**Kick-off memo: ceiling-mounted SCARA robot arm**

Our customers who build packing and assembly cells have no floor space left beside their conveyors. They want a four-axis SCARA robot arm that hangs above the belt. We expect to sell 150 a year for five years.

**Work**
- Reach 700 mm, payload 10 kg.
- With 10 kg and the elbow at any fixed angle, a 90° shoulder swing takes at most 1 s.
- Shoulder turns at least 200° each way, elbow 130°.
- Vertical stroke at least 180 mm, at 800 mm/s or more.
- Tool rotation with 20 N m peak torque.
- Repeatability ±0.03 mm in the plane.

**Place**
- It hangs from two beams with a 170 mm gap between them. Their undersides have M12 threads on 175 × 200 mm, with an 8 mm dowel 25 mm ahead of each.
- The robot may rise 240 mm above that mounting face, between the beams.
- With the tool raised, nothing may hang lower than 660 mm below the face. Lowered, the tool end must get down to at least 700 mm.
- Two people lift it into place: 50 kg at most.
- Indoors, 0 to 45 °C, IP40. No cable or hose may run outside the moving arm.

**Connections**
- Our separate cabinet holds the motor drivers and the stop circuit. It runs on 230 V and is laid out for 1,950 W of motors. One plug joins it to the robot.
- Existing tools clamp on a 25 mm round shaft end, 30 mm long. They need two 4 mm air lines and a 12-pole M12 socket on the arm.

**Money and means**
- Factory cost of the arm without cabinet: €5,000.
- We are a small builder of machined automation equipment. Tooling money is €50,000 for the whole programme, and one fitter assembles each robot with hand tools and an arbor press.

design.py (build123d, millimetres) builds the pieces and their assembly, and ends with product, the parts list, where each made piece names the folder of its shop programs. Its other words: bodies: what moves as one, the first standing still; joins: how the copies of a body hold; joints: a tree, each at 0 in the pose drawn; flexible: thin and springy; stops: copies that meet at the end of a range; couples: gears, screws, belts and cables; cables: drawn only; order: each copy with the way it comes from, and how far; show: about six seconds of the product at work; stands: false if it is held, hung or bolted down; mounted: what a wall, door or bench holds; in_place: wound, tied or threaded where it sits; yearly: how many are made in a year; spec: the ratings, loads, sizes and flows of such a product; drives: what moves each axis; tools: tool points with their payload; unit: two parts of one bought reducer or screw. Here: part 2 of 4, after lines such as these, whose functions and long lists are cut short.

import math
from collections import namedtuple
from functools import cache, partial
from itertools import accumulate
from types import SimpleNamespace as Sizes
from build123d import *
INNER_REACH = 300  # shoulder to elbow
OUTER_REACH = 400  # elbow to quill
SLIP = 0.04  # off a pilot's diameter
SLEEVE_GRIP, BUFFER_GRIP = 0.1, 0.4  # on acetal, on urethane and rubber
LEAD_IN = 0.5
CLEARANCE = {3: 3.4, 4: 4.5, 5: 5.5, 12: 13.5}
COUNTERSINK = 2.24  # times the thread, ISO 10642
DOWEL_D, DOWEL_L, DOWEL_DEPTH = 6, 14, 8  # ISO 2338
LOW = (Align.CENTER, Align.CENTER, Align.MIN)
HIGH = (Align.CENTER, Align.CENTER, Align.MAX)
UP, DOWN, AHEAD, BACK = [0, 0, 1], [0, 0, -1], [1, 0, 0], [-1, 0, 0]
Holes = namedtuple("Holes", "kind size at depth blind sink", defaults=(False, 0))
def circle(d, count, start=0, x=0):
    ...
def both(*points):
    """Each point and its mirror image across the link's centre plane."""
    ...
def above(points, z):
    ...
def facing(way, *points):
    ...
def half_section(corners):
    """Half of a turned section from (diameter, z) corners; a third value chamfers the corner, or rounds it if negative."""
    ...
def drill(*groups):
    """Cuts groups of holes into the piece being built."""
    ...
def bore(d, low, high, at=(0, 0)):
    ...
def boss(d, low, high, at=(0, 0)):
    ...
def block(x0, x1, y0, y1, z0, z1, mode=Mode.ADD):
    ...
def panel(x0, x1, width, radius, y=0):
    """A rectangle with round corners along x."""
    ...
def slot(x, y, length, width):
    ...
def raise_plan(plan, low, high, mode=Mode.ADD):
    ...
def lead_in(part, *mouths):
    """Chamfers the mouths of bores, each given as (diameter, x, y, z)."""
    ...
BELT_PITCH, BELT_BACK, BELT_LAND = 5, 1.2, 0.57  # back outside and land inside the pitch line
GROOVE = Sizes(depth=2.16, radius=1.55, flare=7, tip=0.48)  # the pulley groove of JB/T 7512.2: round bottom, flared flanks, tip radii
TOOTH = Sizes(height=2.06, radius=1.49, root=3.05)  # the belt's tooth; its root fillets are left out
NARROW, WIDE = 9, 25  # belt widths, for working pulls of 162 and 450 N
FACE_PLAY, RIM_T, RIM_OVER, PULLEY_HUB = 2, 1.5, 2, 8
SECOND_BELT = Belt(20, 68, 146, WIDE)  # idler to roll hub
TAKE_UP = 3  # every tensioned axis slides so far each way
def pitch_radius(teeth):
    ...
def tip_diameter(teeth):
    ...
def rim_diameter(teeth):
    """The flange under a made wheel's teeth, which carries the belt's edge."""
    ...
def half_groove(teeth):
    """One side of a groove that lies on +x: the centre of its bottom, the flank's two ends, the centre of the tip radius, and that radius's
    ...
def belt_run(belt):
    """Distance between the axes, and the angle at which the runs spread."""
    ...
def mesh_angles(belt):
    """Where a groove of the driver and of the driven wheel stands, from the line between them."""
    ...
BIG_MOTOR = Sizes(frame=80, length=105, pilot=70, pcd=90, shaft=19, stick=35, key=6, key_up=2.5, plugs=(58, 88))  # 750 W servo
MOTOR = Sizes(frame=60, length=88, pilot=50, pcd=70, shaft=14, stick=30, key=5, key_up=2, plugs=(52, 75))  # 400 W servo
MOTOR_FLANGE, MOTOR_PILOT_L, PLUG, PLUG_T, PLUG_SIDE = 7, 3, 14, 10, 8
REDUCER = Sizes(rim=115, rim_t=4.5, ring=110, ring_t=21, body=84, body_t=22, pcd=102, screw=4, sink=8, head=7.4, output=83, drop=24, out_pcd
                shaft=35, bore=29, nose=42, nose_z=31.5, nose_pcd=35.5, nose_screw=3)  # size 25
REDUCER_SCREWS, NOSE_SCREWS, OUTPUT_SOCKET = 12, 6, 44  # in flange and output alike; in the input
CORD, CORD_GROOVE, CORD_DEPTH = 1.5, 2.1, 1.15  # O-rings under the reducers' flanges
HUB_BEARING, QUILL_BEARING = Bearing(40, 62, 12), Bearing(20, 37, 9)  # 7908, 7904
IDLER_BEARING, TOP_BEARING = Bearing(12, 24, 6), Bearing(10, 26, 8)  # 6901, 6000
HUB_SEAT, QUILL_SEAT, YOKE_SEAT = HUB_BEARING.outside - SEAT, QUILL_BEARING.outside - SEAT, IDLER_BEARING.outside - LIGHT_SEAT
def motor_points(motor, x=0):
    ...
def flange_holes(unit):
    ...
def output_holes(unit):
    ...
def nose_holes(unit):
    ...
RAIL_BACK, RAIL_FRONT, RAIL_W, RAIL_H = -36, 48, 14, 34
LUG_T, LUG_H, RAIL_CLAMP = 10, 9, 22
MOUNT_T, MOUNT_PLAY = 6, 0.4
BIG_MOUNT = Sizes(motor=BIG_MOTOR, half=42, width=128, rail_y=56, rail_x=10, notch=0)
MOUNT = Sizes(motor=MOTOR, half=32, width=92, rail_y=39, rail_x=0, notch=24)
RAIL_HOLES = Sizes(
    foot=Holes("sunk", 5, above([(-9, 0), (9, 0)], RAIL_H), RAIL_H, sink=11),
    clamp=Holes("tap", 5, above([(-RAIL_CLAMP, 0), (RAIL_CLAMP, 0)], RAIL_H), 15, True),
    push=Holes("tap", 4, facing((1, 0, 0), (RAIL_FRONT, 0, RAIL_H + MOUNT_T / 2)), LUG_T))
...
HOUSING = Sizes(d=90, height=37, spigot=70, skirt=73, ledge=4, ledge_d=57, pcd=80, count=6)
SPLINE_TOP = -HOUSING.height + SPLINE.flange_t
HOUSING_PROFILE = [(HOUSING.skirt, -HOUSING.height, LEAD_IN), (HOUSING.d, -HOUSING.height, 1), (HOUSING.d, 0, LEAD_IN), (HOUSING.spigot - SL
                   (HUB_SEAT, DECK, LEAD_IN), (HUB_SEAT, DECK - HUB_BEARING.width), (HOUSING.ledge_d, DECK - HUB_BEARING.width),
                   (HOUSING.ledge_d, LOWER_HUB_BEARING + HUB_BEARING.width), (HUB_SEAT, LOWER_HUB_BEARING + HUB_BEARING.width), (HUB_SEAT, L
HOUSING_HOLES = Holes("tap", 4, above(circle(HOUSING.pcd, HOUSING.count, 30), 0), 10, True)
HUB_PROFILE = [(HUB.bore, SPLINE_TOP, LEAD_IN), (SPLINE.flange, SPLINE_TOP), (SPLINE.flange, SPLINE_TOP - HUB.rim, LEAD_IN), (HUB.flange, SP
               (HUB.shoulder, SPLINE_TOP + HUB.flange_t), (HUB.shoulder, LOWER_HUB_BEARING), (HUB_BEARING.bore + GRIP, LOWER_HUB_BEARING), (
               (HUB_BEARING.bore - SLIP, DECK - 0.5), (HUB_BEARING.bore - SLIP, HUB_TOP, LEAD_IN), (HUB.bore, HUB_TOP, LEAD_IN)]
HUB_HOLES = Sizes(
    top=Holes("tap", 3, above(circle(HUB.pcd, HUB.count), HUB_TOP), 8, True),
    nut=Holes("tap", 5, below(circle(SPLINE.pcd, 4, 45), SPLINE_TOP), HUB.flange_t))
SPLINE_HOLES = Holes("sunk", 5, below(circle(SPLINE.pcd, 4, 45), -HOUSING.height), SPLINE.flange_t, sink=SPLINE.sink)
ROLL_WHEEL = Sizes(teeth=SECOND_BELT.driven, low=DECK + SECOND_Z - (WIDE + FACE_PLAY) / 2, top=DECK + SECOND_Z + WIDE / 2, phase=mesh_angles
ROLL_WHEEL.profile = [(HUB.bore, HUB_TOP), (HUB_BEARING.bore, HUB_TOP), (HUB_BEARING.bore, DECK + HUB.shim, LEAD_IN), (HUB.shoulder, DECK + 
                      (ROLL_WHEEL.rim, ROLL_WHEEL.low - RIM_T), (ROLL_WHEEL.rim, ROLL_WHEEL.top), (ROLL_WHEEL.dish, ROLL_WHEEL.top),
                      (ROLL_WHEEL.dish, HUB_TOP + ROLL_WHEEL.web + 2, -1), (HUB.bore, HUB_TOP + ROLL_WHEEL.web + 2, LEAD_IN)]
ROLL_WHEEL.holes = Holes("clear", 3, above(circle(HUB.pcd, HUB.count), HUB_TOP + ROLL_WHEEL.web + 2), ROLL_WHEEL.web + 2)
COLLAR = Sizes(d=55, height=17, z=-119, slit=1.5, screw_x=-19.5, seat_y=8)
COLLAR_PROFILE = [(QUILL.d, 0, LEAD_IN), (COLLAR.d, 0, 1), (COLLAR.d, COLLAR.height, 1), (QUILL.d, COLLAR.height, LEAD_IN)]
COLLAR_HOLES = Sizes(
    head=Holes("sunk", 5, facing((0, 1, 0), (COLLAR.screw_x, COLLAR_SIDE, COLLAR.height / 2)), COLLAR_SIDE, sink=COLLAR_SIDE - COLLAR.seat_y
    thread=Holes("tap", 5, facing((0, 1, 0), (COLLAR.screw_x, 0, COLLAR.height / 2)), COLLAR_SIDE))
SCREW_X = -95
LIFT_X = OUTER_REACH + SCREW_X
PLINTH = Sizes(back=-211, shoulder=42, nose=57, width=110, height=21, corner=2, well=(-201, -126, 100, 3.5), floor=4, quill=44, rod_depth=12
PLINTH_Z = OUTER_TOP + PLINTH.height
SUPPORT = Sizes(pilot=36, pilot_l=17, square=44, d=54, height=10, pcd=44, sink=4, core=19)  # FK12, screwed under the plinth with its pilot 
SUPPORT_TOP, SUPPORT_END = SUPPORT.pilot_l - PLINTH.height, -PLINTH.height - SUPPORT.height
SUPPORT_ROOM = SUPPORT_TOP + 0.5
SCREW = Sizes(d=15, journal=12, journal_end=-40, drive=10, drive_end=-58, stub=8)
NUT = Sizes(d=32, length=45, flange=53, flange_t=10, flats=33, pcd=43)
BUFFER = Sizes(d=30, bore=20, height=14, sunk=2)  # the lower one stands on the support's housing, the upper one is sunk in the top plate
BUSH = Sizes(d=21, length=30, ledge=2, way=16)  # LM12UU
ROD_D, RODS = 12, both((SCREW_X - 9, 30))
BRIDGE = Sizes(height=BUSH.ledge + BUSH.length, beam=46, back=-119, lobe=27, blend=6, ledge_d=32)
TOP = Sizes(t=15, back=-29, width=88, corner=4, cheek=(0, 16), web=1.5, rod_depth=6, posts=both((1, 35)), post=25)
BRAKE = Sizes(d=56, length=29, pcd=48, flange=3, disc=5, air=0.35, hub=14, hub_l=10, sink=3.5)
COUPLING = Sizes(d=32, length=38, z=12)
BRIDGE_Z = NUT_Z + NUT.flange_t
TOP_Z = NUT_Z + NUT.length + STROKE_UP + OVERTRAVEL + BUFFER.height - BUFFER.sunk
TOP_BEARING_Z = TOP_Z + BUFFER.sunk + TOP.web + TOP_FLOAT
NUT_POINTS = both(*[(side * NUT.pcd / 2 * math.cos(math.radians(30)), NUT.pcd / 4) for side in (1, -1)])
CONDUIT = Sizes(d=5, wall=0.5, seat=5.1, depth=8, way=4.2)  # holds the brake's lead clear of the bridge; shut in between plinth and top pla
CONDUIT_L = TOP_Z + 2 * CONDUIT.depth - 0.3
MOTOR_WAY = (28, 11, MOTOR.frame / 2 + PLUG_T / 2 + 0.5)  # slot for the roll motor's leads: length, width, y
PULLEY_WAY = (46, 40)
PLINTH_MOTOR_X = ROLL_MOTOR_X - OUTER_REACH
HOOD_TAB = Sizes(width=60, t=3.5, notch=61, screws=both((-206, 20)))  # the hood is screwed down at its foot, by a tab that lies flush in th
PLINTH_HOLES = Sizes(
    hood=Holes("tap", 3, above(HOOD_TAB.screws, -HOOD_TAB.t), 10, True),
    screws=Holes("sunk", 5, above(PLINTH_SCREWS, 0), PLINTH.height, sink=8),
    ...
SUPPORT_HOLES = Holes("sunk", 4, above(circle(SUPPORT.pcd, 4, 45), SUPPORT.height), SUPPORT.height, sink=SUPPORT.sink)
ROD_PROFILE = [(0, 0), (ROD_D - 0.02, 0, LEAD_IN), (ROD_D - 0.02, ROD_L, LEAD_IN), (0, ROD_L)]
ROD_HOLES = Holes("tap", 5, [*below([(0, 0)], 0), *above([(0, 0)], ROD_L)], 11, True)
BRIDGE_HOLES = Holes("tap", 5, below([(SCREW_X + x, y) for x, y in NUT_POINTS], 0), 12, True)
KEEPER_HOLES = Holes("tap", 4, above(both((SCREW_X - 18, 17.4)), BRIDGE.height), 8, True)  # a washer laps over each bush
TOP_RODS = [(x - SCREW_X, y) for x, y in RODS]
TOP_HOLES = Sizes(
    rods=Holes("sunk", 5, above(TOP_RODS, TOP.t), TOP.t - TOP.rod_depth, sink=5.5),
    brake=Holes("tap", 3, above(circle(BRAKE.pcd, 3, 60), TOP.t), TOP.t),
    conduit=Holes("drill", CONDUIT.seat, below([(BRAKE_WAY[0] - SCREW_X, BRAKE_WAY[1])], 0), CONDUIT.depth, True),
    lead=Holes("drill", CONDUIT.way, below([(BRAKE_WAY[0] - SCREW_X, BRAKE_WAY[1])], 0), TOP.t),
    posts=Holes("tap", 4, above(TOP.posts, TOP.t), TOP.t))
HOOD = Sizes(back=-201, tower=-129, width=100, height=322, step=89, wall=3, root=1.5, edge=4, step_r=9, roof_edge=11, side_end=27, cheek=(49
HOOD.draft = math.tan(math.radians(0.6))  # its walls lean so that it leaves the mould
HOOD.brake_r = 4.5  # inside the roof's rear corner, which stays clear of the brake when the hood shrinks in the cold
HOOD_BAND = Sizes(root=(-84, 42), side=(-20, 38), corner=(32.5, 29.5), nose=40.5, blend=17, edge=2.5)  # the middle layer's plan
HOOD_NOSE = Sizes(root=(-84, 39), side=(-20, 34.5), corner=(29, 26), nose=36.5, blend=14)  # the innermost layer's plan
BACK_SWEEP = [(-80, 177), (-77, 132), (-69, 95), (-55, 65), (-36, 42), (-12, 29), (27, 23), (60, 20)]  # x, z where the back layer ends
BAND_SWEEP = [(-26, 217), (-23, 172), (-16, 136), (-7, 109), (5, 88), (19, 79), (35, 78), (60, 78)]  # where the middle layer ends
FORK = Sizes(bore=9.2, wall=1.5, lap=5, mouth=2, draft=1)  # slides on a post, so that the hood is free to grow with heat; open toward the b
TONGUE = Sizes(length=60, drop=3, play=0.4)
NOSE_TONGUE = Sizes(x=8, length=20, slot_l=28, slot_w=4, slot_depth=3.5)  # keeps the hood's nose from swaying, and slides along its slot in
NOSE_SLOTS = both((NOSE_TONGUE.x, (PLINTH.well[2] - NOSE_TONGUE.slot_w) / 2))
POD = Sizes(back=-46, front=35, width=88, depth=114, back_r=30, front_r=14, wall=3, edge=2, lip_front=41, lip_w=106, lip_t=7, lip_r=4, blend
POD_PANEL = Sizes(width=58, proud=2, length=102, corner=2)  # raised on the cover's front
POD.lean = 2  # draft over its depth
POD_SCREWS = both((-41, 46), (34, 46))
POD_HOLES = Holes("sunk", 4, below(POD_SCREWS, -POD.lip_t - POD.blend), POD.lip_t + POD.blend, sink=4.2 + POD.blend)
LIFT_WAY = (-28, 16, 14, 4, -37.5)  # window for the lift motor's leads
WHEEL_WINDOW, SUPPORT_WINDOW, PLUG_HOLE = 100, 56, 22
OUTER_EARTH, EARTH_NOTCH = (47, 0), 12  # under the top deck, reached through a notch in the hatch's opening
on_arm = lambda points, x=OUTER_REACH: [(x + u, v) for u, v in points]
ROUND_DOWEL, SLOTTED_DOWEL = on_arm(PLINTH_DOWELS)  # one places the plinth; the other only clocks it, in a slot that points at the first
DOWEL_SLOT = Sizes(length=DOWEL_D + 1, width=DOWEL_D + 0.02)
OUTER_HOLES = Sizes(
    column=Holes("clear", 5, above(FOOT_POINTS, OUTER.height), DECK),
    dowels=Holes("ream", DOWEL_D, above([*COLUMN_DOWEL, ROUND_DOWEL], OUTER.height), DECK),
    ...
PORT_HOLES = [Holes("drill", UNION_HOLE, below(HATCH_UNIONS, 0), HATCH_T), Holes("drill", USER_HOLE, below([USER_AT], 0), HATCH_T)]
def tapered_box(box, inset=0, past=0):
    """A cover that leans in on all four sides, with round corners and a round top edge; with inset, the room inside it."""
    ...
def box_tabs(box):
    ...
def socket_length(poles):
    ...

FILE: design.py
def make_motor_rail():
    with BuildPart() as rail:
        block(RAIL_BACK, RAIL_FRONT, -RAIL_W / 2, RAIL_W / 2, 0, RAIL_H)
        block(RAIL_FRONT - LUG_T, RAIL_FRONT, -RAIL_W / 2, RAIL_W / 2, RAIL_H, RAIL_H + LUG_H)
        drill(*vars(RAIL_HOLES).values())
    return rail.part


def mount_plan(mount):
    with BuildSketch() as plan:
        RectangleRounded(2 * mount.half, mount.width, 3)
        Circle((mount.motor.pilot + MOUNT_PLAY) / 2, mode=Mode.SUBTRACT)
        with Locations(clamp_points(mount)):
            SlotCenterToCenter(2 * TAKE_UP, CLEARANCE[5], mode=Mode.SUBTRACT)
        if mount.notch:  # for the motor's leads
            with Locations((0, mount.width / 2)):
                RectangleRounded(mount.notch, mount.width - mount.motor.frame - 2, 3, mode=Mode.SUBTRACT)
    return plan.sketch


def motor_plate(mount):
    with BuildPart() as plate:
        raise_plan(mount_plan(mount), 0, MOUNT_T)
        drill(mount_holes(mount))
    return plate.part


def make_shoulder_motor_plate():
    return motor_plate(BIG_MOUNT)


def make_motor_plate():
    return motor_plate(MOUNT)


def turned(profile, *holes):
    with BuildPart() as piece:
        revolve(half_section(profile), Axis.Z)
        drill(*holes)
    return piece.part


def make_neck():
    return turned(NECK_PROFILE, *vars(NECK_HOLES).values())


def make_shoulder_sleeve():  # keeps the harness off the spinning input shaft
    return turned(SHOULDER_SLEEVE)


def make_elbow_sleeve():
    return turned(ELBOW_SLEEVE)


def make_elbow_flange():
    return turned(FLANGE_PROFILE, *vars(FLANGE_HOLES).values())


def make_column():
    return turned(COLUMN_PROFILE, *vars(COLUMN_HOLES).values())


@cache
def tooth_plan(teeth, phase):
    """The outline of an HTD 5M wheel with a groove at the angle phase."""
    side, tip, step = half_groove(teeth), tip_diameter(teeth) / 2, 360 / teeth
    other = lambda p: Vector(p.X, -p.Y)
    bend = side.corner + ((side.high + side.land) / 2 - side.corner).normalized() * GROOVE.tip
    pitch = [Edge.make_three_point_arc(other(side.land), other(bend), other(side.high)), Edge.make_line(other(side.high), other(side.low)),
             Edge.make_three_point_arc(other(side.low), (tip - GROOVE.depth, 0), side.low), Edge.make_line(side.low, side.high), Edge.make_three_point_arc(side.high, bend, side.land),
             Edge.make_three_point_arc(side.land, Vector(tip, 0).rotate(Axis.Z, step / 2), other(side.land).rotate(Axis.Z, step))]
    return Face(Wire([edge.rotate(Axis.Z, phase + k * step) for k in range(teeth) for edge in pitch]))


def toothed_wheel(wheel):
    with BuildSketch() as grooves:
        Circle(rim_diameter(wheel.teeth) / 2 + 1)
        add(tooth_plan(wheel.teeth, wheel.phase), mode=Mode.SUBTRACT)
    with BuildPart() as piece:
        revolve(half_section(wheel.profile), Axis.Z)
        raise_plan(grooves.sketch, wheel.low, wheel.top, Mode.SUBTRACT)
        drill(wheel.holes)
    return piece.part


def make_shoulder_wheel():
    return toothed_wheel(SHOULDER_WHEEL)


def make_elbow_wheel():
    return toothed_wheel(ELBOW_WHEEL)


def make_roll_wheel():
    return toothed_wheel(ROLL_WHEEL)


def make_idler_wheel():
    return toothed_wheel(IDLER_WHEEL)


def arm_section(arm, deck=0, side=0, radius=ARM_EDGE):
    """The barrelled section about its middle; with deck and side, the room inside it."""
    bulge = (arm.width - arm.flat) / 2
    sweep = (bulge ** 2 + (arm.height / 2) ** 2) / (2 * bulge)
    with BuildSketch() as section:
        Rectangle(arm.width + 2, arm.height - 2 * deck)
        for way in (1, -1):
            with Locations(Location((way * (arm.width / 2 - sweep), 0), 90)):
                Circle(sweep - side, mode=Mode.INTERSECT)
        fillet(section.vertices(), radius)
    return section.sketch


def arm_tube(arm):
    """Origin on the underside, on the axis that the arm turns about."""
    end = Plane.YZ.offset(arm.back) * Pos(0, arm.height / 2)
    with BuildPart() as tube:
        extrude(end * arm_section(arm), arm.front - arm.back, dir=(1, 0, 0))
        extrude(end * arm_section(arm, DECK, SIDE_WALL, ROOM_R), arm.front - arm.back, dir=(1, 0, 0), mode=Mode.SUBTRACT)
        bore(arm.hatch, 0, DECK)  # lets a straight driver reach the joint's screws
        bore(arm.hatch + 2 * HATCH_LAP, 0, HATCH_T)
    return tube.part


def inner_window():
    wide, narrow = INNER_WINDOW.width / 2, INNER_WINDOW.narrow / 2
    side = [(INNER_WINDOW.back, wide), (INNER_WINDOW.step, wide), (INNER_WINDOW.step + wide - narrow, narrow), (INNER_WINDOW.front, narrow)]
    with BuildSketch() as plan:
        Polygon(*[(x, -y) for x, y in side], *side[::-1], align=None)
        fillet(plan.vertices(), INNER_WINDOW.corner)
    return plan.sketch


def make_inner_arm():
    top = INNER.height
    with BuildPart() as arm:
        add(arm_tube(INNER))
        bore(NECK.spigot, top - DECK, top)
        bore(REDUCER.body, 0, DECK, (INNER_REACH, 0))
        lead_in(arm, (NECK.spigot, 0, 0, top), (REDUCER.body, INNER_REACH, 0, 0))
        raise_plan(inner_window(), top - DECK, top, Mode.SUBTRACT)
        drill(*vars(INNER_HOLES).values())
    return arm.part


def roll_motor_ways(x):
    return [slot(x, 0, *PULLEY_WAY), slot(x, MOTOR_WAY[2], *MOTOR_WAY[:2])]


def idler_slots(width):
    return [slot(x, y, width + 2 * TAKE_UP, width) for x, y in YOKE.screws]


def fitted(opening, play):
    """What fills an opening of (from, to, width, corner)."""
    back, front, width, corner = opening
    return panel(back + play, front - play, width - 2 * play, corner - play)


def floor_openings():
    """The recess and the opening for the idler plate, and for the belt hatch."""
    return [(Pos(x, 0) * panel(*lid.lap), Pos(x, 0) * panel(*lid.opening)) for lid, x in ((IDLER_PLATE, IDLER_X), (BELT_HATCH, 0))]


def lift_way():
    return Pos(LIFT_X, 0) * panel(*LIFT_WAY)


def dowel_slot():
    return Location(SLOTTED_DOWEL, 90) * slot(0, 0, DOWEL_SLOT.length, DOWEL_SLOT.width)


OUTER_TOP_BORES = [(COLUMN.spigot, 0), (PLUG_HOLE, IDLER_X), (SUPPORT_WINDOW, LIFT_X), (WHEEL_WINDOW, OUTER_REACH)]
OUTER_FLOOR_BORES = [(MOTOR.pilot, LIFT_X), (HOUSING.spigot, OUTER_REACH)]


def make_outer_arm():
    top = OUTER.height
    with BuildPart() as arm:
        add(arm_tube(OUTER))
        for d, x in OUTER_TOP_BORES:
            bore(d, top - DECK, top, (x, 0))
        for d, x in OUTER_FLOOR_BORES:
            bore(d, 0, DECK, (x, 0))
        lead_in(arm, (COLUMN.spigot, 0, 0, top), *[(d, x, 0, 0) for d, x in OUTER_FLOOR_BORES])
        for way in [*roll_motor_ways(ROLL_MOTOR_X), dowel_slot()]:
            raise_plan(way, top - DECK, top, Mode.SUBTRACT)
        raise_plan(lift_way(), 0, DECK, Mode.SUBTRACT)
        for recess, opening in floor_openings():
            raise_plan(recess, 0, HATCH_T, Mode.SUBTRACT)
            raise_plan(opening, 0, DECK, Mode.SUBTRACT)
        bore(EARTH_NOTCH, 0, DECK, OUTER_EARTH)
        drill(*vars(OUTER_HOLES).values())
    return arm.part


def end_screw_pocket():
    return slot(0, 0, IDLER_PLATE.pocket + 2 * TAKE_UP, IDLER_PLATE.pocket)


def washer_relief():
    return slot(0, 0, WASHER_RELIEF.width + 2 * TAKE_UP, WASHER_RELIEF.width)


def make_idler_plate():  # its plug fills the floor's opening and takes the belts' pull
    with BuildPart() as plate:
        raise_plan(fitted(IDLER_PLATE.lap, HATCH_PLAY), 0, HATCH_T)
        raise_plan(fitted(IDLER_PLATE.opening, IDLER_PLATE.play), HATCH_T, DECK)
        for way in idler_slots(CLEARANCE[5]):
            raise_plan(way, 0, DECK, Mode.SUBTRACT)
        for recess in idler_slots(YOKE.recess_w):  # the screws' heads lie under the skin
            raise_plan(recess, 0, YOKE.recess, Mode.SUBTRACT)
        raise_plan(washer_relief(), DECK - WASHER_RELIEF.depth, DECK, Mode.SUBTRACT)
        raise_plan(end_screw_pocket(), DECK - IDLER_PLATE.pocket_depth, DECK, Mode.SUBTRACT)
        drill(*vars(IDLER_PLATE_HOLES).values())
    return plate.part


def make_belt_hatch():
    with BuildPart() as lid:
        raise_plan(fitted(BELT_HATCH.lap, HATCH_PLAY), 0, HATCH_T)
        drill(BELT_HATCH_HOLES)
    return lid.part


def duct_plan():
    return panel(DUCT.back, DUCT.front, DUCT.inner - DUCT.outer, 1, (DUCT.inner + DUCT.outer) / 2)


def make_lead_duct():
    with BuildPart() as duct:
        raise_plan(duct_plan(), 0, DUCT.height)
        block(DUCT.back, DUCT.front, DUCT.way_y - DUCT.way / 2, DUCT.way_y + DUCT.way / 2, 0, DUCT.way_h, Mode.SUBTRACT)
        drill(DUCT_HOLES)
    return duct.part


def make_brake_conduit():
    return turned([(CONDUIT.d - 2 * CONDUIT.wall, 0), (CONDUIT.d, 0), (CONDUIT.d, CONDUIT_L), (CONDUIT.d - 2 * CONDUIT.wall, CONDUIT_L)])


def end_cap(arm):
    with BuildPart() as cap:
        raise_plan(arm_section(arm), 0, CAP_T)
        drill(cap_holes(arm))
    return cap.part


def make_inner_cap():
    return end_cap(INNER)


def make_outer_cap():
    return end_cap(OUTER)


def hatch_diameter(arm):
    return arm.hatch + 2 * (HATCH_LAP - HATCH_PLAY)


def hatch(arm, *holes):
    with BuildPart() as lid:
        boss(hatch_diameter(arm), 0, HATCH_T)
        drill(hatch_holes(arm), *holes)
    return lid.part


def make_inner_hatch():
    return hatch(INNER)


def make_outer_hatch():
    return hatch(OUTER, *PORT_HOLES)


LID_HOLES = Holes("cone", 4, above(on_arm(LID_SCREWS, -LID_X), LID.tab_t), LID.tab_t)


def lid_body(inset):
    """With inset, the room inside."""
    with BuildPart() as body:
        with Locations((-LID_X, 0)):
            add(tapered_box(LID, inset, bool(inset)))
        if not inset:
            extrude(Pos(-LID_X, 0) * box_tabs(LID), LID.tab_t, taper=1.5)
            on_tabs = body.edges().filter_by_position(Axis.Z, LID.tab_t - 0.01, LID.tab_t + 0.01)
            fillet([e for e in on_tabs if abs(e.center().X) < (LID.front - LID.back) / 2 and abs(e.center().Y) < 1], LID.root)  # the tabs' roots, clear of the screws' heads
    return body.part


def make_motor_cover():
    with BuildPart() as cover:
        add(lid_body(0))
        add(lid_body(LID.wall), mode=Mode.SUBTRACT)
        drill(LID_HOLES)
    return cover.part


def pod_plan(inset):
    with BuildSketch() as plan:
        with Locations(((POD.back + POD.front) / 2, 0)):
            Rectangle(POD.front - POD.back - 2 * inset, POD.width - 2 * inset)
        fillet(plan.vertices().group_by(Axis.X)[0], POD.back_r - inset)
        fillet(plan.vertices().group_by(Axis.X)[-1], POD.front_r - inset)
    return plan.sketch


def pod_body(inset):
    """With inset, the room inside, which widens into a hollow lip."""
    rim, draft, lip_z = Pos(0, 0, bool(inset)), math.degrees(math.atan(POD.lean / POD.depth)), inset - POD.lip_t
    lip = rim * panel(POD.back - 2 + inset, POD.lip_front - inset, POD.lip_w - 2 * inset, max(POD.lip_r - inset, 1))
    raised = rim * panel(0, POD.front + POD.lean / 2 + POD_PANEL.proud - inset, POD_PANEL.width - 2 * inset, POD_PANEL.corner)
    with BuildPart() as body:
        extrude(rim * pod_plan(inset - POD.lean / 2), inset - POD.depth - bool(inset), taper=draft)
        fillet(body.edges().group_by(Axis.Z)[0], max(POD.edge - inset, 1))
        block(-POD.lip_w, POD.lip_w, -POD.lip_w, POD.lip_w, lip_z, bool(inset))
        if not inset:
            fillet(body.faces().filter_by(Plane.XY).sort_by(Axis.Z)[1].inner_wires().edges(), POD.blend)
        extrude(lip, -POD.depth - POD.lip_t, taper=draft, mode=Mode.INTERSECT)
        extrude(raised, inset - POD_PANEL.length - bool(inset), taper=draft)
    return body.part


def pod_inside():
    """Seats under the four screws.."""
    with BuildPart() as inside:
        with Locations(above(POD_SCREWS, 0)):
            Cone(POD.boss / 2 + 0.2, POD.boss / 2, POD.lip_t - 1, align=HIGH)
    return inside.part


def make_lift_motor_cover():
    with BuildPart() as cover:
        add(pod_body(0))
        add(pod_body(POD.wall), mode=Mode.SUBTRACT)
        add(pod_inside())
        drill(POD_HOLES)
    return cover.part


def make_roll_housing():
    return turned(HOUSING_PROFILE, HOUSING_HOLES)


def make_roll_hub():
    return turned(HUB_PROFILE, *vars(HUB_HOLES).values())


def make_stop_collar():
    with BuildPart() as collar:
        revolve(half_section(COLLAR_PROFILE), Axis.Z)
        block(-COLLAR.d, 0, -COLLAR.slit / 2, COLLAR.slit / 2, 0, COLLAR.height, Mode.SUBTRACT)
        drill(*vars(COLLAR_HOLES).values())
    return collar.part


def yoke_plan():
    return panel(YOKE.back, YOKE.front, YOKE.width, YOKE.corner)

def make_idler_bracket():
    with BuildPart() as yoke:
        raise_plan(yoke_plan(), 0, YOKE_H)
        block(YOKE.throat, YOKE.front, -YOKE.width / 2, YOKE.width / 2, *CHEEKS, Mode.SUBTRACT)
        fillet([e for e in yoke.edges().filter_by(Axis.Y) if abs(e.center().X - YOKE.throat) < 1e-3], YOKE.root)
        with BuildSketch(Plane.XZ):  # leads the pinion in
            with Locations((YOKE.front, SECOND_Z)):
                Trapezoid(YOKE_GAP + 2 * YOKE.mouth, YOKE.mouth, 45, rotation=90, align=(Align.CENTER, Align.MIN))
        extrude(amount=YOKE.width / 2, both=True, mode=Mode.SUBTRACT)
        bore(YOKE_SEAT, YOKE.ledge, YOKE_H)
        bore(YOKE.ledge_d, 0, YOKE.ledge)
        lead_in(yoke, (YOKE_SEAT, 0, 0, YOKE_H))
        drill(*vars(YOKE_HOLES).values())
    return yoke.part


def make_tension_block():
    with BuildPart() as stop:
        Box(STOP.t, STOP.width, STOP.height, align=LOW)
        drill(*vars(STOP_HOLES).values())
    return stop.part


def make_idler_shaft():
    with BuildPart() as shaft:
        revolve(half_section(IDLER_PROFILE), Axis.Z)
        drill(*vars(IDLER_HOLES).values())
        with BuildSketch(Plane.YZ.offset(IDLER_KEY_SEAT)):  # DIN 6885 keyseat for the pinion
            with Locations((0, SECOND_Z)):
                SlotCenterToCenter(PINION_KEY_L, IDLER_KEY, rotation=90)
        extrude(amount=IDLER_KEY, mode=Mode.SUBTRACT)
    return shaft.part


def plinth_plan():
    y = PLINTH.width / 2
    with BuildSketch() as plan:
        with BuildLine():
            Polyline((PLINTH.shoulder, y), (PLINTH.back, y), (PLINTH.back, -y), (PLINTH.shoulder, -y))
            ThreePointArc((PLINTH.shoulder, -y), (PLINTH.nose, 0), (PLINTH.shoulder, y))
        make_face()
        fillet(plan.vertices(), PLINTH.corner)
    return plan.sketch


def make_plinth():
    floor = PLINTH.floor - PLINTH.height
    with BuildPart() as plinth:
        raise_plan(plinth_plan(), -PLINTH.height, 0)
        raise_plan(panel(*PLINTH.well), floor, 0, Mode.SUBTRACT)  # the roll motor's plate slides in here
        block(PLINTH.back, PLINTH.well[0], -HOOD_TAB.notch / 2, HOOD_TAB.notch / 2, -HOOD_TAB.t, 0, Mode.SUBTRACT)
        for way in roll_motor_ways(PLINTH_MOTOR_X):
            raise_plan(way, -PLINTH.height, floor, Mode.SUBTRACT)
        for at in NOSE_SLOTS:
            raise_plan(slot(*at, NOSE_TONGUE.slot_l, NOSE_TONGUE.slot_w), -NOSE_TONGUE.slot_depth, 0, Mode.SUBTRACT)
        bore(PLINTH.quill, -PLINTH.height, 0)
        bore(SUPPORT.pilot, -PLINTH.height, SUPPORT_ROOM, (SCREW_X, 0))
        bore(BUFFER.d, SUPPORT_ROOM, 0, (SCREW_X, 0))
        for at in RODS:
            bore(ROD_D, -PLINTH.rod_depth, 0, at)
        lead_in(plinth, (SUPPORT.pilot, SCREW_X, 0, -PLINTH.height), (BUFFER.d, SCREW_X, 0, 0), *[(ROD_D, *at, 0) for at in RODS])
        drill(*vars(PLINTH_HOLES).values())
    return plinth.part


def make_guide_rod():
    return turned(ROD_PROFILE, ROD_HOLES)


def bridge_plan():
    (x, y), half = RODS[0], BRIDGE.beam / 2
    front, side = x + BRIDGE.lobe / 2, y + BRIDGE.lobe / 2
    with BuildSketch() as plan:
        with BuildLine():
            Polyline((0, half), (front, half), (front, side), (BRIDGE.back, side), (BRIDGE.back, -side), (front, -side), (front, -half), (0, -half))
            ThreePointArc((0, -half), (half, 0), (0, half))
        make_face()
        fillet([v for v in plan.vertices() if abs(v.Y) > y], BRIDGE.lobe / 2)
        fillet([v for v in plan.vertices() if abs(v.X - front) < 1e-3 and abs(v.Y) < half + 1e-3], BRIDGE.blend)
    return plan.sketch


def make_bridge():  # joins the ball nut to the quill
    with BuildPart() as bridge:
        raise_plan(bridge_plan(), 0, BRIDGE.height)
        bore(NUT.d, 0, BRIDGE.height, (SCREW_X, 0))
        bore(BRIDGE.ledge_d, 0, BRIDGE.height)
        bore(QUILL_SEAT, 0, QUILL_BEARING.width)
        bore(QUILL_SEAT, BRIDGE.height - QUILL_BEARING.width, BRIDGE.height)
        for at in RODS:
            bore(BUSH.d, BUSH.ledge, BRIDGE.height, at)
            bore(BUSH.way, 0, BUSH.ledge, at)
        lead_in(bridge, (NUT.d, SCREW_X, 0, 0), *[(QUILL_SEAT, 0, 0, z) for z in (0, BRIDGE.height)], *[(BUSH.d, *at, BRIDGE.height) for at in RODS])
        drill(BRIDGE_HOLES, KEEPER_HOLES)
    return bridge.part


def top_plan():
    side = TOP.width / 2
    with BuildSketch() as plan:
        Polygon((TOP.back, -side), (TOP.cheek[0], -side), (BRAKE.d / 2, -TOP.cheek[1]), (BRAKE.d / 2, TOP.cheek[1]), (TOP.cheek[0], side), (TOP.back, side), align=None)
        fillet(plan.vertices(), TOP.corner)
    return plan.sketch


def make_top_plate():  # carries the screw's floating bearing and the brake
    with BuildPart() as plate:
        raise_plan(top_plan(), 0, TOP.t)
        bore(BUFFER.bore, 0, TOP.t)
        bore(TOP_BEARING.outside, BUFFER.sunk + TOP.web, TOP.t)
        bore(BUFFER.d, 0, BUFFER.sunk)
        for at in TOP_RODS:
            bore(ROD_D, 0, TOP.rod_depth, at)
        lead_in(plate, (TOP_BEARING.outside, 0, 0, TOP.t), *[(ROD_D, *at, 0) for at in TOP_RODS])
        drill(*vars(TOP_HOLES).values())
    return plate.part


def hood_lean(z):
    """How far the draft has drawn the hood's walls in at a height."""
    return HOOD.draft * (z - HOOD.height / 3)


def hood_plan(inset):
    y, (cx, cy) = HOOD.width / 2 - inset, HOOD.cheek
    cheek = (cx - 0.8 * inset, cy - 0.65 * inset)
    with BuildSketch() as plan:
        with BuildLine():
            Polyline(cheek, (HOOD.side_end - inset / 3, y), (HOOD.back + inset, y), (HOOD.back + inset, -y), (HOOD.side_end - inset / 3, -y), (cheek[0], -cheek[1]))
            ThreePointArc((cheek[0], -cheek[1]), (HOOD.nose - inset, 0), cheek)
        make_face()
    return plan.sketch


def nose_plan(layer, inset):
    root, side, corner = [(x - dx, y - inset) for (x, y), dx in ((layer.root, inset), (layer.side, 0), (layer.corner, 0.7 * inset))]
    mirrored = lambda p: (p[0], -p[1])
    with BuildSketch() as plan:
        with BuildLine():
            ThreePointArc(root, side, corner)
            ThreePointArc(corner, (layer.nose - inset, 0), mirrored(corner))
            ThreePointArc(mirrored(corner), mirrored(side), mirrored(root))
            Line(mirrored(root), root)
        make_face()
        fillet(plan.vertices().group_by(Axis.X)[-1], layer.blend - inset)
    return plan.sketch


def hood_side(sweep, inset, low):
    """The side view of a layer: the stepped back, and the sweep down to the nose."""
    back, step, top = HOOD.back - 5, HOOD.step - inset, HOOD.height - inset
    foot, head = [(HOOD.tower + inset + way * HOOD.draft * (top - step) / 2, z) for way, z in ((-1, step), (1, top))]
    curve = [(x - inset, z - inset) for x, z in sweep]
    with BuildSketch(Plane.XZ.offset(HOOD.width)) as side:
        with BuildLine():
            Polyline(curve[-1], (curve[-1][0], low), (back, low), (back, step), foot, head, (curve[0][0] - HOOD.draft * (top - curve[0][1]), top), curve[0])
            Spline(*curve, tangents=((HOOD.draft, -1), (1, (curve[-1][1] - curve[-2][1]) / (curve[-1][0] - curve[-2][0]))))
        make_face()
        for corner, radius in ((foot, HOOD.step_r + inset), (head, HOOD.brake_r if inset else HOOD.step_r)):
            fillet(side.vertices().sort_by_distance(corner)[0], radius)
    return side.sketch


def hood_layer(plan, inset, sweep=None):
    low, top = -inset, HOOD.height - inset
    with BuildPart() as layer:
        loft([Pos(0, 0, z) * plan(inset + hood_lean(z)) for z in (low, top + bool(sweep))], ruled=True)
        if sweep:
            extrude(hood_side(sweep, inset, low - 1), 2 * HOOD.width, dir=(0, 1, 0), mode=Mode.INTERSECT)
        if inset:  # the inside corners
            fillet([e for e in layer.edges() if e.center().Z > 0], HOOD.root)
    return layer.part


def sweep_edges(layer, sweep):
    """The rim along which a layer sweeps down to the nose."""
    return [e for e in layer.edges().filter_by(Axis.Y, reverse=True) if (low := e.bounding_box().min).X > sweep[0][0] - 2 and low.Z > 1 and e.bounding_box().size.Z + e.bounding_box().size.X > 1]


@cache
def hood_body(inset):
    """The three layers of the hood as one solid; with inset, the room inside."""
    low, top = -inset - 1, HOOD.height - inset
    with BuildSketch(Plane.YZ.offset(HOOD.back - 10)) as front:
        Polygon(*[(side * (HOOD.width / 2 + 0.1 - inset - hood_lean(z)), z) for side, z in ((-1, low), (1, low), (1, top), (-1, top))], align=None)
        fillet(front.vertices().group_by(Axis.Y)[-1], HOOD.roof_edge - inset)
    with BuildPart() as back:
        add(hood_layer(hood_plan, inset, BACK_SWEEP))
        if not inset:
            fillet([e for e in back.edges() if e.center().Z > 1 and (e.center().X < HOOD.back + 1 or abs(e.center().Y) > HOOD_BAND.root[1] and e.center().X < BACK_SWEEP[0][0] - 5)]
                   + sweep_edges(back, BACK_SWEEP), HOOD.edge)
        extrude(front.sketch, -2 * HOOD.back, dir=(1, 0, 0), mode=Mode.INTERSECT)
    with BuildPart() as band:
        add(hood_layer(partial(nose_plan, HOOD_BAND), inset, BAND_SWEEP))
        if not inset:
            fillet(sweep_edges(band, BAND_SWEEP), HOOD_BAND.edge)
    with BuildPart() as body:
        add(hood_layer(partial(nose_plan, HOOD_NOSE), inset))
        for layer in (band.part, back.part):
            add(layer)
            if not inset:  # the root of the layer's step
                fillet([e for e in body.edges(Select.NEW) if 1 < e.center().Z < top - 1], HOOD.root)
    return body.part


ROOF_POINTS = on_arm(TOP.posts, SCREW_X)
POST_TOP = TOP_Z + TOP.t + TOP.post
HOOD_HOLES = Holes("cone", 3, above(HOOD_TAB.screws, 0), HOOD_TAB.t)


def hood_inside():
    """The tab for the hood's screws, tongues that locate it in the plinth, and the forks that steady its roof on the two posts.."""
    back, front, width, _ = PLINTH.well
    wall, low = HOOD.wall + hood_lean(0), POST_TOP - FORK.lap
    height = HOOD.height - HOOD.wall + 0.5 - low
    lean = height * math.tan(math.radians(FORK.draft))
    with BuildPart() as inside:
        block(PLINTH.back, HOOD.back + wall, -HOOD_TAB.width / 2, HOOD_TAB.width / 2, -HOOD_TAB.t, 0)
        for y0, y1 in ((HOOD.width / 2 - wall, width / 2 - TONGUE.play), (TONGUE.play - width / 2, wall - HOOD.width / 2)):
            for x, length in (((back + front) / 2, TONGUE.length), (NOSE_TONGUE.x, NOSE_TONGUE.length)):
                block(x - length / 2, x + length / 2, y0, y1, -TONGUE.drop, 0)
        with Locations(above(ROOF_POINTS, low)):
            Cone(FORK.bore / 2 + FORK.wall, FORK.bore / 2 + FORK.wall + lean, height, align=LOW)
            Cone(FORK.bore / 2, FORK.bore / 2 - lean, height, align=LOW, mode=Mode.SUBTRACT)
        with BuildSketch(Plane.XY.offset(low)):
            with Locations((SCREW_X, 0)):
                Rectangle(BRAKE.d, 2 * (ROOF_POINTS[0][1] - FORK.mouth))
        extrude(amount=height, taper=FORK.draft, mode=Mode.SUBTRACT)
    return inside.part


def make_hood():
    with BuildPart() as hood:
        add(hood_body(0))
        add(hood_body(HOOD.wall), mode=Mode.SUBTRACT)
        add(hood_inside())
        drill(HOOD_HOLES)
    return hood.part


# ================================================================ bought pieces
CAP_HEAD = {3: (5.5, 2.5), 4: (7, 3), 5: (8.5, 4)}  # ISO 4762: head diameter, key
BUTTON_HEAD = {5: (9.5, 2.75, 3)}  # ISO 7380: diameter, height, key
SMALL_KEY = {3: 2, 4: 2.5}  # ISO 10642
WASHER = (5.3, 10, 1)  # ISO 7089 M5
FENDER = (4.3, 16, 1.5)
BEARING_EDGE = 0.3


def hexagon(across, low, high, mode=Mode.ADD):
    with BuildSketch() as plan:
        RegularPolygon(across / 2, 6, major_radius=False)
    raise_plan(plan.sketch, low, high, mode)


def screw(head, d, length, key, top, socket):
    with BuildPart() as piece:
        revolve(half_section([(0, top), *head, (d, -length, 0.12 * d), (0, -length)]), Axis.Z)
        hexagon(key, top - socket, top, Mode.SUBTRACT)
    return piece.part


@cache
def cap_screw(d, length):
    head, key = CAP_HEAD[d]
    return screw([(head, d, 0.08 * d), (head, 0), (d, 0)], d, length, key, d, 0.55 * d)


@cache
def button_screw(d, length):
    head, high, key = BUTTON_HEAD[d]
    return screw([(0.5 * head, high), (0.85 * head, 0.55 * high), (head, 0.15 * high), (head, 0), (d, 0)], d, length, key, high, 0.6 * high)


@cache
def cone_screw(d, length):
    return screw([(COUNTERSINK * d, 0), (d, (d - COUNTERSINK * d) / 2)], d, length, SMALL_KEY[d], 0, 0.45 * d)


@cache
def set_screw(d, length):
    return screw([(d, 0)], d, length, d / 2, 0, 0.45 * d)


@cache
def ring(inside, outside, height):
    with BuildPart() as piece:
        boss(outside, 0, height)
        bore(inside, 0, height)
    return piece.part


def make_dowel():
    return turned([(0, 0), (DOWEL_D, 0, 0.6), (DOWEL_D, DOWEL_L, 0.6), (0, DOWEL_L)])


def race(bearing):
    return round(bearing.bore + 0.32 * (bearing.outside - bearing.bore), 1)


def inner_ring(bearing):
    return turned([(bearing.bore, 0, BEARING_EDGE), (race(bearing), 0), (race(bearing), bearing.width), (bearing.bore, bearing.width, BEARING_EDGE)])


def outer_ring(bearing):
    return turned([(race(bearing) + 0.6, 0), (bearing.outside, 0, BEARING_EDGE), (bearing.outside, bearing.width, BEARING_EDGE), (race(bearing) + 0.6, bearing.width)])


@cache
def stator(big=False):
    """Origin on the flange's face; the shaft points down, the plugs to +y."""
    motor = BIG_MOTOR if big else MOTOR
    cap = motor.length - 22
    with BuildSketch() as body:
        Rectangle(motor.frame, motor.frame)
        with Locations(motor_points(motor)):
            Circle(5.5, mode=Mode.SUBTRACT)
        Circle(motor.pcd / 2, mode=Mode.INTERSECT)
    with BuildPart() as case:
        block(-motor.frame / 2, motor.frame / 2, -motor.frame / 2, motor.frame / 2, 0, MOTOR_FLANGE)
        Cylinder(motor.pcd / 2 + 6, MOTOR_FLANGE, align=LOW, mode=Mode.INTERSECT)
        boss(motor.pilot - SLIP, -MOTOR_PILOT_L, 0)
        raise_plan(body.sketch, MOTOR_FLANGE, cap)
        boss(motor.frame - 2, cap, motor.length)  # encoder cap
        chamfer(case.edges().group_by(Axis.Z)[-1], 2)
        for x, z in zip((-PLUG_SIDE, PLUG_SIDE), motor.plugs):  # keyed plugs: power, encoder
            block(x - PLUG / 2, x + PLUG / 2, motor.frame / 2 - 6, motor.frame / 2 + PLUG_T, z - PLUG / 2, z + PLUG / 2)
        bore(motor.shaft + 0.2, -MOTOR_PILOT_L, motor.length - 6)
        bore(motor.frame / 2 + 1, 14, cap - 8)
        drill(Holes("clear", 5, above(motor_points(motor), MOTOR_FLANGE), MOTOR_FLANGE))
    return case.part


@cache
def rotor(big=False):
    motor = BIG_MOTOR if big else MOTOR
    with BuildPart() as shaft:
        boss(motor.shaft, -motor.stick, motor.length - 7)
        chamfer(shaft.edges().group_by(Axis.Z)[0], LEAD_IN)
        boss(motor.frame / 2, 14.2, motor.length - 30.2)
        block(0, motor.shaft / 2 + motor.key_up, -motor.key / 2, motor.key / 2, 2 - motor.stick, -6)  # DIN 6885 key, as supplied
    return shaft.part


def keyway(motor, low, high):
    block(0, motor.shaft / 2 + motor.key_up + 0.3, -motor.key / 2, motor.key / 2, low, high, Mode.SUBTRACT)


def pulley_hub(teeth):
    return min(tip_diameter(teeth) + 2, 36)


def pulley_screws(motor, teeth):
    """One set screw bears on the key, one on the shaft."""
    z, r = (NARROW + FACE_PLAY) / 2 + RIM_T + PULLEY_HUB / 2, motor.shaft / 2
    return [*facing((1, 0, 0), (r + motor.key_up + 6, 0, z)), *facing((0, 1, 0), (0, r + 6, z))]


def flanged_pulley(teeth, width, phase=0):
    half = (width + FACE_PLAY) / 2
    raise_plan(tooth_plan(teeth, phase), -half, half)
    for low in (half, -half - RIM_T):
        boss(tip_diameter(teeth) + 2 * RIM_OVER, low, low + RIM_T)
    return half + RIM_T


def motor_pulley(motor, teeth):
    """Origin in the belt's middle, hub up."""
    with BuildPart() as pulley:
        rim = flanged_pulley(teeth, NARROW)
        boss(pulley_hub(teeth), rim, rim + PULLEY_HUB)
        bore(motor.shaft, -rim, rim + PULLEY_HUB)
        keyway(motor, -rim, rim + PULLEY_HUB)
        drill(Holes("tap", 4, [at * Pos(0, 0, 8) for at in pulley_screws(motor, teeth)], 15))
    return pulley.part


def make_idler_pinion():
    with BuildPart() as pulley:
        flanged_pulley(SECOND_BELT.driver, WIDE, mesh_angles(SECOND_BELT)[0])
        boss(IDLER_COLLAR, -PINION_L / 2, PINION_L / 2)
        bore(IDLER_BEARING.bore, -PINION_L / 2, PINION_L / 2)
        block(0, IDLER_BEARING.bore / 2 + IDLER_KEY_UP, -IDLER_KEY / 2, IDLER_KEY / 2, -PINION_L / 2, PINION_L / 2, Mode.SUBTRACT)  # DIN 6885
    return pulley.part


def timing_belt(belt):
    """Driver at the origin, driven wheel on +x."""
    (span, spread), r1, r2 = belt_run(belt), pitch_radius(belt.driver), pitch_radius(belt.driven)
    run, wrap, top = span * math.cos(spread), r2 * (math.pi + 2 * spread), math.pi / 2 + spread
    polar = lambda x, r, angle: Vector(x + r * math.cos(angle), r * math.sin(angle))

    def point(s, out):  # s clockwise along the pitch line, out beyond it
        s %= belt.teeth * BELT_PITCH
        if s < run:
            return polar(0, r1 + out, top) + polar(0, s, spread)
        if s < run + wrap:
            return polar(span, r2 + out, top - (s - run) / r2)
        if s < 2 * run + wrap:
            return polar(span, r2 + out, -top) - polar(0, s - run - wrap, -spread)
        return polar(0, r1 + out, -top - (s - 2 * run - wrap) / r1)

    land, crown = 0.03 - BELT_LAND, -BELT_LAND - TOOTH.height
    tooth = [(-TOOTH.root / 2, land), (-TOOTH.radius, crown + TOOTH.radius), (0, crown), (TOOTH.radius, crown + TOOTH.radius), (TOOTH.root / 2, land), (BELT_PITCH - TOOTH.root / 2, land)]
    a, b, c, d = polar(0, r1 + BELT_BACK, top), polar(span, r2 + BELT_BACK, top), polar(span, r2 + BELT_BACK, -top), polar(0, r1 + BELT_BACK, -top)
    with BuildLine() as back:
        Line(a, b)
        ThreePointArc(b, (span + r2 + BELT_BACK, 0), c)
        Line(c, d)
        ThreePointArc(d, (-r1 - BELT_BACK, 0), a)
    rows = [[point(k * BELT_PITCH + s, out) for s, out in tooth] for k in range(belt.teeth)]
    teeth = Wire([edge for p in rows for edge in (Edge.make_line(*p[:2]), Edge.make_three_point_arc(*p[1:4]), Edge.make_line(*p[3:5]), Edge.make_line(*p[4:]))])
    with BuildPart() as piece:
        raise_plan(Face(back.wire(), [teeth]), -belt.width / 2, belt.width / 2)
    return piece.part


def cord_circle(unit):
    return unit.body + 2 + CORD


def reducer_housing(unit):
    """Origin on the flange's seat; input up, output down."""
    room, groove = unit.output + 0.9, cord_circle(unit)
    return turned([(unit.shaft + 0.9, unit.body_t), (unit.body - SLIP, unit.body_t, 0.8), (unit.body - SLIP, 0), (groove - CORD_GROOVE, 0), (groove - CORD_GROOVE, -CORD_DEPTH),
                   (groove + CORD_GROOVE, -CORD_DEPTH), (groove + CORD_GROOVE, 0), (unit.rim, 0), (unit.rim, -unit.rim_t, LEAD_IN), (unit.ring, -unit.rim_t), (unit.ring, -unit.ring_t),
                   (room, -unit.ring_t), (room, -6), (unit.shaft + 0.9, -6)], flange_holes(unit), Holes("drill", unit.head, flange_holes(unit).at, unit.sink))


def reducer_output(unit):
    socket = [(unit.shaft + 0.9, unit.socket - unit.drop), (OUTPUT_SOCKET, unit.socket - unit.drop), (OUTPUT_SOCKET, -unit.drop)] if unit.socket else [(unit.shaft + 0.9, -unit.drop)]
    return turned([*socket, (unit.output - SLIP, -unit.drop, LEAD_IN), (unit.output - SLIP, -6.3), (unit.shaft + 0.9, -6.3)], output_holes(unit))


def reducer_input(unit):
    low = unit.socket + 1 - unit.drop
    return turned([(unit.bore, low), (unit.shaft, low), (unit.shaft, unit.body_t + 0.4), (unit.nose - SLIP, unit.body_t + 0.4), (unit.nose - SLIP, unit.nose_z, LEAD_IN), (unit.bore, unit.nose_z)], nose_holes(unit))


def o_ring(unit):
    with BuildPart() as seal:
        Torus(cord_circle(unit) / 2, CORD / 2)
    return seal.part


SCREW_SHOULDER = SUPPORT_TOP - 1
CLIP_Z, CLIP_T, CLIP_GROOVE = TOP_BEARING_Z + TOP_BEARING.width, 1, 9.6  # DIN 471 10 x 1
CLIP = Sizes(back=1.8, lug=3.3, lug_w=3, gap=2.4, hole=1.5)
BRAKE_Z = TOP_Z + TOP.t
STUB_FLAT = 3


def make_ball_screw():
    stub, top = BRAKE_Z + BRAKE.flange - 0.5, BRAKE_Z + BRAKE.flange + BRAKE.hub_l
    journal = TOP_BEARING.bore
    with BuildPart() as shaft:
        revolve(half_section([(0, SCREW.drive_end), (SCREW.drive, SCREW.drive_end, LEAD_IN), (SCREW.drive, SCREW.journal_end), (SCREW.journal, SCREW.journal_end, LEAD_IN), (SCREW.journal, SCREW_SHOULDER),
                              (SCREW.d, SCREW_SHOULDER), (SCREW.d, TOP_BEARING_Z), (journal, TOP_BEARING_Z), (journal, CLIP_Z), (CLIP_GROOVE, CLIP_Z), (CLIP_GROOVE, CLIP_Z + CLIP_T + 0.1),
                              (journal, CLIP_Z + CLIP_T + 0.1), (journal, stub, LEAD_IN), (SCREW.stub, stub), (SCREW.stub, top, LEAD_IN), (0, top)]), Axis.Z)
        block(STUB_FLAT, SCREW.stub, -SCREW.stub, SCREW.stub, stub, top, Mode.SUBTRACT)  # drives the brake's hub
    return shaft.part


def make_ball_nut():
    with BuildPart() as nut:
        boss(NUT.flange, 0, NUT.flange_t)
        Box(NUT.flange, NUT.flats, NUT.flange_t, align=LOW, mode=Mode.INTERSECT)
        boss(NUT.d - SLIP, 0, NUT.length)
        chamfer(nut.edges().group_by(Axis.Z)[-1], LEAD_IN)
        bore(SCREW.d + 0.2, 0, NUT.length)
        drill(Holes("clear", 5, above(NUT_POINTS, NUT.flange_t), NUT.flange_t))
    return nut.part


def make_support_housing():
    with BuildPart() as case:
        boss(SUPPORT.d, 0, SUPPORT.height)
        Box(SUPPORT.square, SUPPORT.square, SUPPORT.height, align=LOW, mode=Mode.INTERSECT)
        boss(SUPPORT.pilot - SLIP, -SUPPORT.pilot_l, 0)
        bore(SUPPORT.core + 0.6, -SUPPORT.pilot_l, SUPPORT.height)
        drill(SUPPORT_HOLES)
    return case.part


SCREW_NUT, QUILL_NUT = (SCREW.journal, 19, 8), (QUILL_BEARING.bore, 32, 8)  # thread, diameter, height


def lock_nut(d, outside, height):
    """A slotted bearing nut; it bears with the ring at z = 0."""
    with BuildPart() as nut:
        boss(d + 5, 0, 1)
        boss(outside, 1, height)
        bore(d, 0, height)
        with PolarLocations(outside / 2, 4):
            Box(3, 4, 2 * height, mode=Mode.SUBTRACT)
    return nut.part


def make_coupling():  # its clamp screws, reached over the long belt from the arm's front end, are left out
    half = COUPLING.length / 2
    with BuildPart() as coupling:
        boss(COUPLING.d, 0, half - 3)
        boss(COUPLING.d - 4, half - 3, half + 3)  # disc pack
        boss(COUPLING.d, half + 3, COUPLING.length)
        bore(MOTOR.shaft, 0, half)
        keyway(MOTOR, 0, half)
        bore(SCREW.drive, half, COUPLING.length)
    return coupling.part


BRAKE_LEAD = (-23, 23, 18)


def make_brake_body():
    gap = BRAKE.flange + BRAKE.disc + 2 * BRAKE.air
    with BuildPart() as body:
        boss(BRAKE.d, 0, BRAKE.flange)
        boss(BRAKE.d, gap, BRAKE.length)
        chamfer(body.edges().group_by(Axis.Z)[-1], LEAD_IN)
        for at in circle(BRAKE.pcd, 3, 60):
            boss(5.5, 0, gap, at)
        with Locations(Location((BRAKE_LEAD[0] + 3, BRAKE_LEAD[1] - 3, BRAKE_LEAD[2]), 45)):
            Box(8, 8, 6)  # keyed plug
        bore(BRAKE.hub + 2, 0, BRAKE.length)
        drill(Holes("sunk", 3, above(circle(BRAKE.pcd, 3, 60), BRAKE.length), BRAKE.length, sink=BRAKE.sink))
    return body.part


def make_brake_disc():
    low = BRAKE.flange + BRAKE.air
    with BuildPart() as disc:
        boss(BRAKE.pcd - 8, low, low + BRAKE.disc)
        boss(BRAKE.hub, low, low + BRAKE.hub_l)
        bore(SCREW.stub + SLIP, 0, BRAKE.length)
        block(STUB_FLAT + SLIP, SCREW.stub / 2 + 1, -3, 3, low, low + BRAKE.hub_l)
    return disc.part


def make_circlip():
    inner, across = CLIP_GROOVE / 2, (CLIP.gap + CLIP.lug_w) / 2
    with BuildPart() as clip:
        with BuildSketch() as flat:
            with Locations((0, 0.2 * CLIP.back)):
                Circle(inner + 0.8 * CLIP.back)  # off centre: the ring thins toward its lugs
            with Locations((-across, -0.6 * inner), (across, -0.6 * inner)):
                Rectangle(CLIP.lug_w, inner + CLIP.lug, align=(Align.CENTER, Align.MAX))
            Circle(inner + CLIP.lug, mode=Mode.INTERSECT)
            Circle(inner, mode=Mode.SUBTRACT)
            Rectangle(CLIP.gap, inner + 2 * CLIP.lug, align=(Align.CENTER, Align.MAX), mode=Mode.SUBTRACT)
            fillet(flat.vertices(), 0.15 * CLIP.back)
            down = math.sqrt((inner + CLIP.lug - CLIP.hole) ** 2 - across ** 2)
            with Locations((-across, -down), (across, -down)):
                Circle(CLIP.hole / 2, mode=Mode.SUBTRACT)  # for the pliers
        extrude(amount=CLIP_T)
    return clip.part


QUILL_SHOULDER = PLINTH_Z + BRIDGE_Z - OUTER_Z
QUILL_TOP = QUILL_SHOULDER + BRIDGE.height + QUILL_NUT[2] + 2
TRACK = 1.5  # depth of the ball tracks


def make_quill():
    with BuildPart() as shaft:
        revolve(half_section([(QUILL.bore, QUILL.tip, LEAD_IN), (QUILL.d, QUILL.tip, LEAD_IN), (QUILL.d, QUILL_SHOULDER), (QUILL_BEARING.bore, QUILL_SHOULDER),
                              (QUILL_BEARING.bore, QUILL_TOP, LEAD_IN), (QUILL.bore, QUILL_TOP, LEAD_IN)]), Axis.Z)
        with BuildSketch(Plane.YZ):
            for side in (1, -1):
                track = [(QUILL.d / 2, QUILL.groove_from - QUILL.run_out), (QUILL.d, QUILL.groove_from), (QUILL.d, QUILL_SHOULDER), (QUILL.d / 2 - TRACK, QUILL_SHOULDER), (QUILL.d / 2 - TRACK, QUILL.groove_from)]
                Polygon(*[(side * y, z) for y, z in track[::side]], align=None)
        extrude(amount=QUILL.groove / 2, both=True, mode=Mode.SUBTRACT)
        block(-QUILL.d, QUILL.flat - QUILL.d / 2, -QUILL.d, QUILL.d, QUILL.tip + 5, QUILL.tip + 5 + QUILL.flat_l, Mode.SUBTRACT)  # tool end 25 h7 with a flat
    return shaft.part


def make_quill_plug():  # shuts the bore off from the hood; origin on the quill's top
    shank, head = QUILL.bore + BUFFER_GRIP, 18
    return turned([(0, -10), (shank, -10, LEAD_IN), (shank, 0), (head, 0), (head, 2), (0, 2)])


def make_spline_nut():
    with BuildPart() as nut:
        revolve(half_section([(QUILL.d + 0.1, SPLINE.end), (SPLINE.d, SPLINE.end, 0.8), (SPLINE.d, -HOUSING.height), (SPLINE.flange - SLIP, -HOUSING.height),
                              (SPLINE.flange - SLIP, SPLINE_TOP, LEAD_IN), (QUILL.d + 0.1, SPLINE_TOP)]), Axis.Z)
        for y in (QUILL.d / 2 - TRACK + 0.05, -QUILL.d / 2 - 1.05):  # the rows of balls
            block(0.03 - QUILL.groove / 2, QUILL.groove / 2 - 0.03, y, y + TRACK + 1, SPLINE.end, SPLINE_TOP)
        drill(SPLINE_HOLES)
    return nut.part


LEVER = [(10, 7), (10, 17), (14, 21), (22, 25), (25, 30), (22, 32), (17, 33), (16, 37), (20, 40.5), (26, 40), (31, 36), (39, 23), (45.5, 20), (47.5, 20), (47.5, 8), (30, 6)]  # x, z
HOUSING_W, HOUSING_H = 43, 24


def make_main_connector():
    side = HOUSING_W / 2
    with BuildPart() as shell:
        raise_plan(panel(-46.5, 46.5, HOUSING_W - 1, 4), 0, CONNECTOR_FLANGE)
        raise_plan(panel(-36.5, 36.5, HOUSING_W, 4), 0, HOUSING_H)
        raise_plan(panel(-CONNECTOR_CUT[0] / 2, CONNECTOR_CUT[0] / 2, CONNECTOR_CUT[1], 2), 0, HOUSING_H, Mode.SUBTRACT)
        drill(Holes("clear", 4, above(CONNECTOR_SCREWS, CONNECTOR_FLANGE), CONNECTOR_FLANGE))
        for way in (1, -1):  # the two locking levers, closed
            for y in (side + 2, -side):
                with BuildSketch(Plane.XZ.offset(-y)):
                    Polygon(*[(way * x, z) for x, z in LEVER[::-way]], align=None)
                extrude(amount=2, dir=(0, -1, 0))
            for y in (1, -1):
                with Locations(Location((way * 20.5, y * (side - 0.5), 36), (90, 0, 0))):
                    Cylinder(3.5, 3)  # roller
                with Locations(Location((way * 16, y * (side + 2), 12), (90, 0, 0))):
                    Cylinder(4, 3)  # pivot
            with Locations((way * 46.5, 0, 14)):
                Box(2, HOUSING_W + 2, 12)  # grip
                with Locations((way * 1.5, 0, 3)):
                    Box(2, HOUSING_W - 12, 3)
    return shell.part


def make_connector_insert():
    with BuildPart() as insert:
        raise_plan(panel(-CONNECTOR_CUT[0] / 2, CONNECTOR_CUT[0] / 2, CONNECTOR_CUT[1], 2), 8, 14)
        raise_plan(panel(-28, 28, 32, 2), -INSERT_DROP, HOUSING_H - 1)
        with Locations((0, 0, HOUSING_H - 1)):
            with GridLocations(7, 4.8, 7, 6):
                Box(3, 3, 10, mode=Mode.SUBTRACT)
    return insert.part


def make_earth_bar():  # the wires enter from below, and each has a clamp screw of its own
    with BuildPart() as bar:
        Box(EARTH_BAR.width, EARTH_BAR.length, EARTH_BAR.t, align=HIGH)
        with Locations(facing(BACK, *[(-EARTH_BAR.width / 2, y, -EARTH_BAR.t / 2) for y in EARTH_WAYS])):
            Cylinder(EARTH_BAR.head / 2, EARTH_BAR.head_t, align=LOW)
        with Locations([(-EARTH_BAR.width / 2 - EARTH_BAR.head_t, y, -EARTH_BAR.t / 2) for y in EARTH_WAYS]):
            Box(2, 0.8, EARTH_BAR.head, mode=Mode.SUBTRACT)  # slots
        drill(Holes("drill", EARTH_BAR.way, above([(0, y) for y in EARTH_WAYS], 0), EARTH_BAR.t), Holes("clear", 4, above(both((0, EARTH_BAR.fixing / 2)), 0), EARTH_BAR.t))
    return bar.part


def panel_socket(lead):
    """Origin on the plug plate's underside; it snaps in from below."""
    length, side = socket_length(BREAKS[lead].poles), SOCKET.width / 2
    with BuildPart() as socket:
        block(-side, side, -length / 2, length / 2, -SOCKET.tail, SOCKET.mouth)
        Box(SOCKET.width + 2 * SOCKET.flange, length, SOCKET.flange, align=HIGH)
        with BuildSketch(Plane.XZ):  # barbs
            with Locations((0, PLUG_PLATE.t)):
                Trapezoid(SOCKET.width + 2 * SOCKET.barb, 3 * SOCKET.barb, math.degrees(math.atan(3)), align=(Align.CENTER, Align.MIN))
        extrude(amount=SOCKET.latch / 2, both=True)
        with Locations((0, 0, SOCKET.mouth)):
            Box(SOCKET.width - 2 * SOCKET.wall, length - 2 * SOCKET.wall, SOCKET.deep, align=HIGH, mode=Mode.SUBTRACT)
    return socket.part


def lead_plug(lead):
    """As it sits in its socket; contacts and coding are left out."""
    length, side, inset = socket_length(BREAKS[lead].poles), SOCKET.width / 2, 2 * (SOCKET.wall + SLIP)
    with BuildPart() as plug:
        with Locations((0, 0, SOCKET.mouth)):
            Box(SOCKET.width, length, SOCKET.top - SOCKET.mouth, align=LOW)
            Box(SOCKET.width - inset, length - inset, SOCKET.deep - 0.5, align=HIGH)
        block(-side - 1.5, -side - 0.3, -SOCKET.latch / 2, SOCKET.latch / 2, SOCKET.mouth - 5, SOCKET.top - 1)  # latch
        block(-side - 0.3, -side, -SOCKET.latch / 2, SOCKET.latch / 2, SOCKET.mouth + 1, SOCKET.mouth + 3)
    return plug.part


UNION = Sizes(thread=12, length=21, collet=3, head=5, tube=4, nut=2.5)


def make_air_union():
    with BuildPart() as union:
        hexagon(14, -UNION.head, 0)
        boss(UNION.thread, 0, UNION.length)
        boss(9, -UNION.head - UNION.collet, UNION.length + UNION.collet)
        bore(UNION.tube, -10, 30)
    return union.part


def make_union_nut():
    with BuildPart() as nut:
        hexagon(15, 0, UNION.nut)
        bore(UNION.thread, 0, UNION.nut)
    return nut.part


USER = Sizes(thread=16, length=10, flange=20, flange_t=3, tail=9, boot=9, boot_l=13, nut=2.8)  # M12 panel socket, IEC 61076-2-101


def make_user_socket():  # goes in from behind, so that the hatch comes off without it; origin on the hatch's back
    with BuildPart() as socket:
        boss(USER.thread, -USER.tail, USER.length)
        boss(USER.flange, -USER.flange_t, 0)
        boss(USER.boot, -USER.boot_l, 0)  # the cable's moulded strain relief
        bore(12, 1, USER.length)
        boss(8, 0, USER.length - 0.5)
        block(3, 4, -0.8, 0.8, 1, USER.length, Mode.SUBTRACT)  # A coding
    return socket.part


def make_socket_nut():
    with BuildPart() as nut:
        hexagon(19, 0, USER.nut)
        bore(USER.thread, 0, USER.nut)
    return nut.part

TERMINAL_T, TERMINAL_L = 0.8, 16
CONTACT_WASHER, SPRING_WASHER = (4.3, 8, 1.2), (4.1, 7.6, 0.9)  # DIN 6798 A under the terminal, DIN 127 B on it; both as pressed


def make_ring_terminal():
    with BuildPart() as lug:
        boss(8, 0, TERMINAL_T)
        block(-8, 0, -2, 2, 0, TERMINAL_T)
        block(-TERMINAL_L, -7, -2.2, 2.2, 0, 4.4)
        bore(4.3, 0, TERMINAL_T)
    return lug.part


def cable_tie(bundle, sheet, waist=BUNDLE):
    """Closed round a bundle that lies along x, and round the waist of a sheet under it; origin on the sheet's back."""
    strap, width = 1.2, 3.6
    with BuildPart() as tie:
        with BuildSketch(Plane.YZ):
            for grow, mode in ((strap, Mode.ADD), (0, Mode.SUBTRACT)):
                side = [(waist / 2 + grow, -grow), (waist / 2 + grow, sheet), (bundle / 2 + grow, sheet + bundle / 2)]
                with BuildSketch(mode=Mode.PRIVATE) as loop:
                    Polygon(*side, *[(-y, z) for y, z in side[::-1]], align=None)
                    with Locations((0, sheet + bundle / 2)):
                        Circle(bundle / 2 + grow)
                add(loop.sketch, mode=mode)
        extrude(amount=width / 2, both=True)
        block(-3, 3, -3.2, 3.2, sheet + bundle + 0.3, sheet + bundle + 4.6)
    return tie.part


def make_branch_tie():
    """Closed round leads that lie side by side along x on a harness bracket; origin on the sheet's back."""
    strap, width, high = 1.2, 3.6, STRAP.t + BRANCH
    with BuildPart() as tie:
        with BuildSketch(Plane.YZ):
            with Locations((0, high / 2)):
                RectangleRounded(BUNDLE + 2 * strap, high + 2 * strap, strap)
                Rectangle(BUNDLE, high, mode=Mode.SUBTRACT)
        extrude(amount=width / 2, both=True)
        block(-3, 3, -3.2, 3.2, high + 0.3, high + 4.6)
    return tie.part


POST_M = 4  # both threads, major diameter
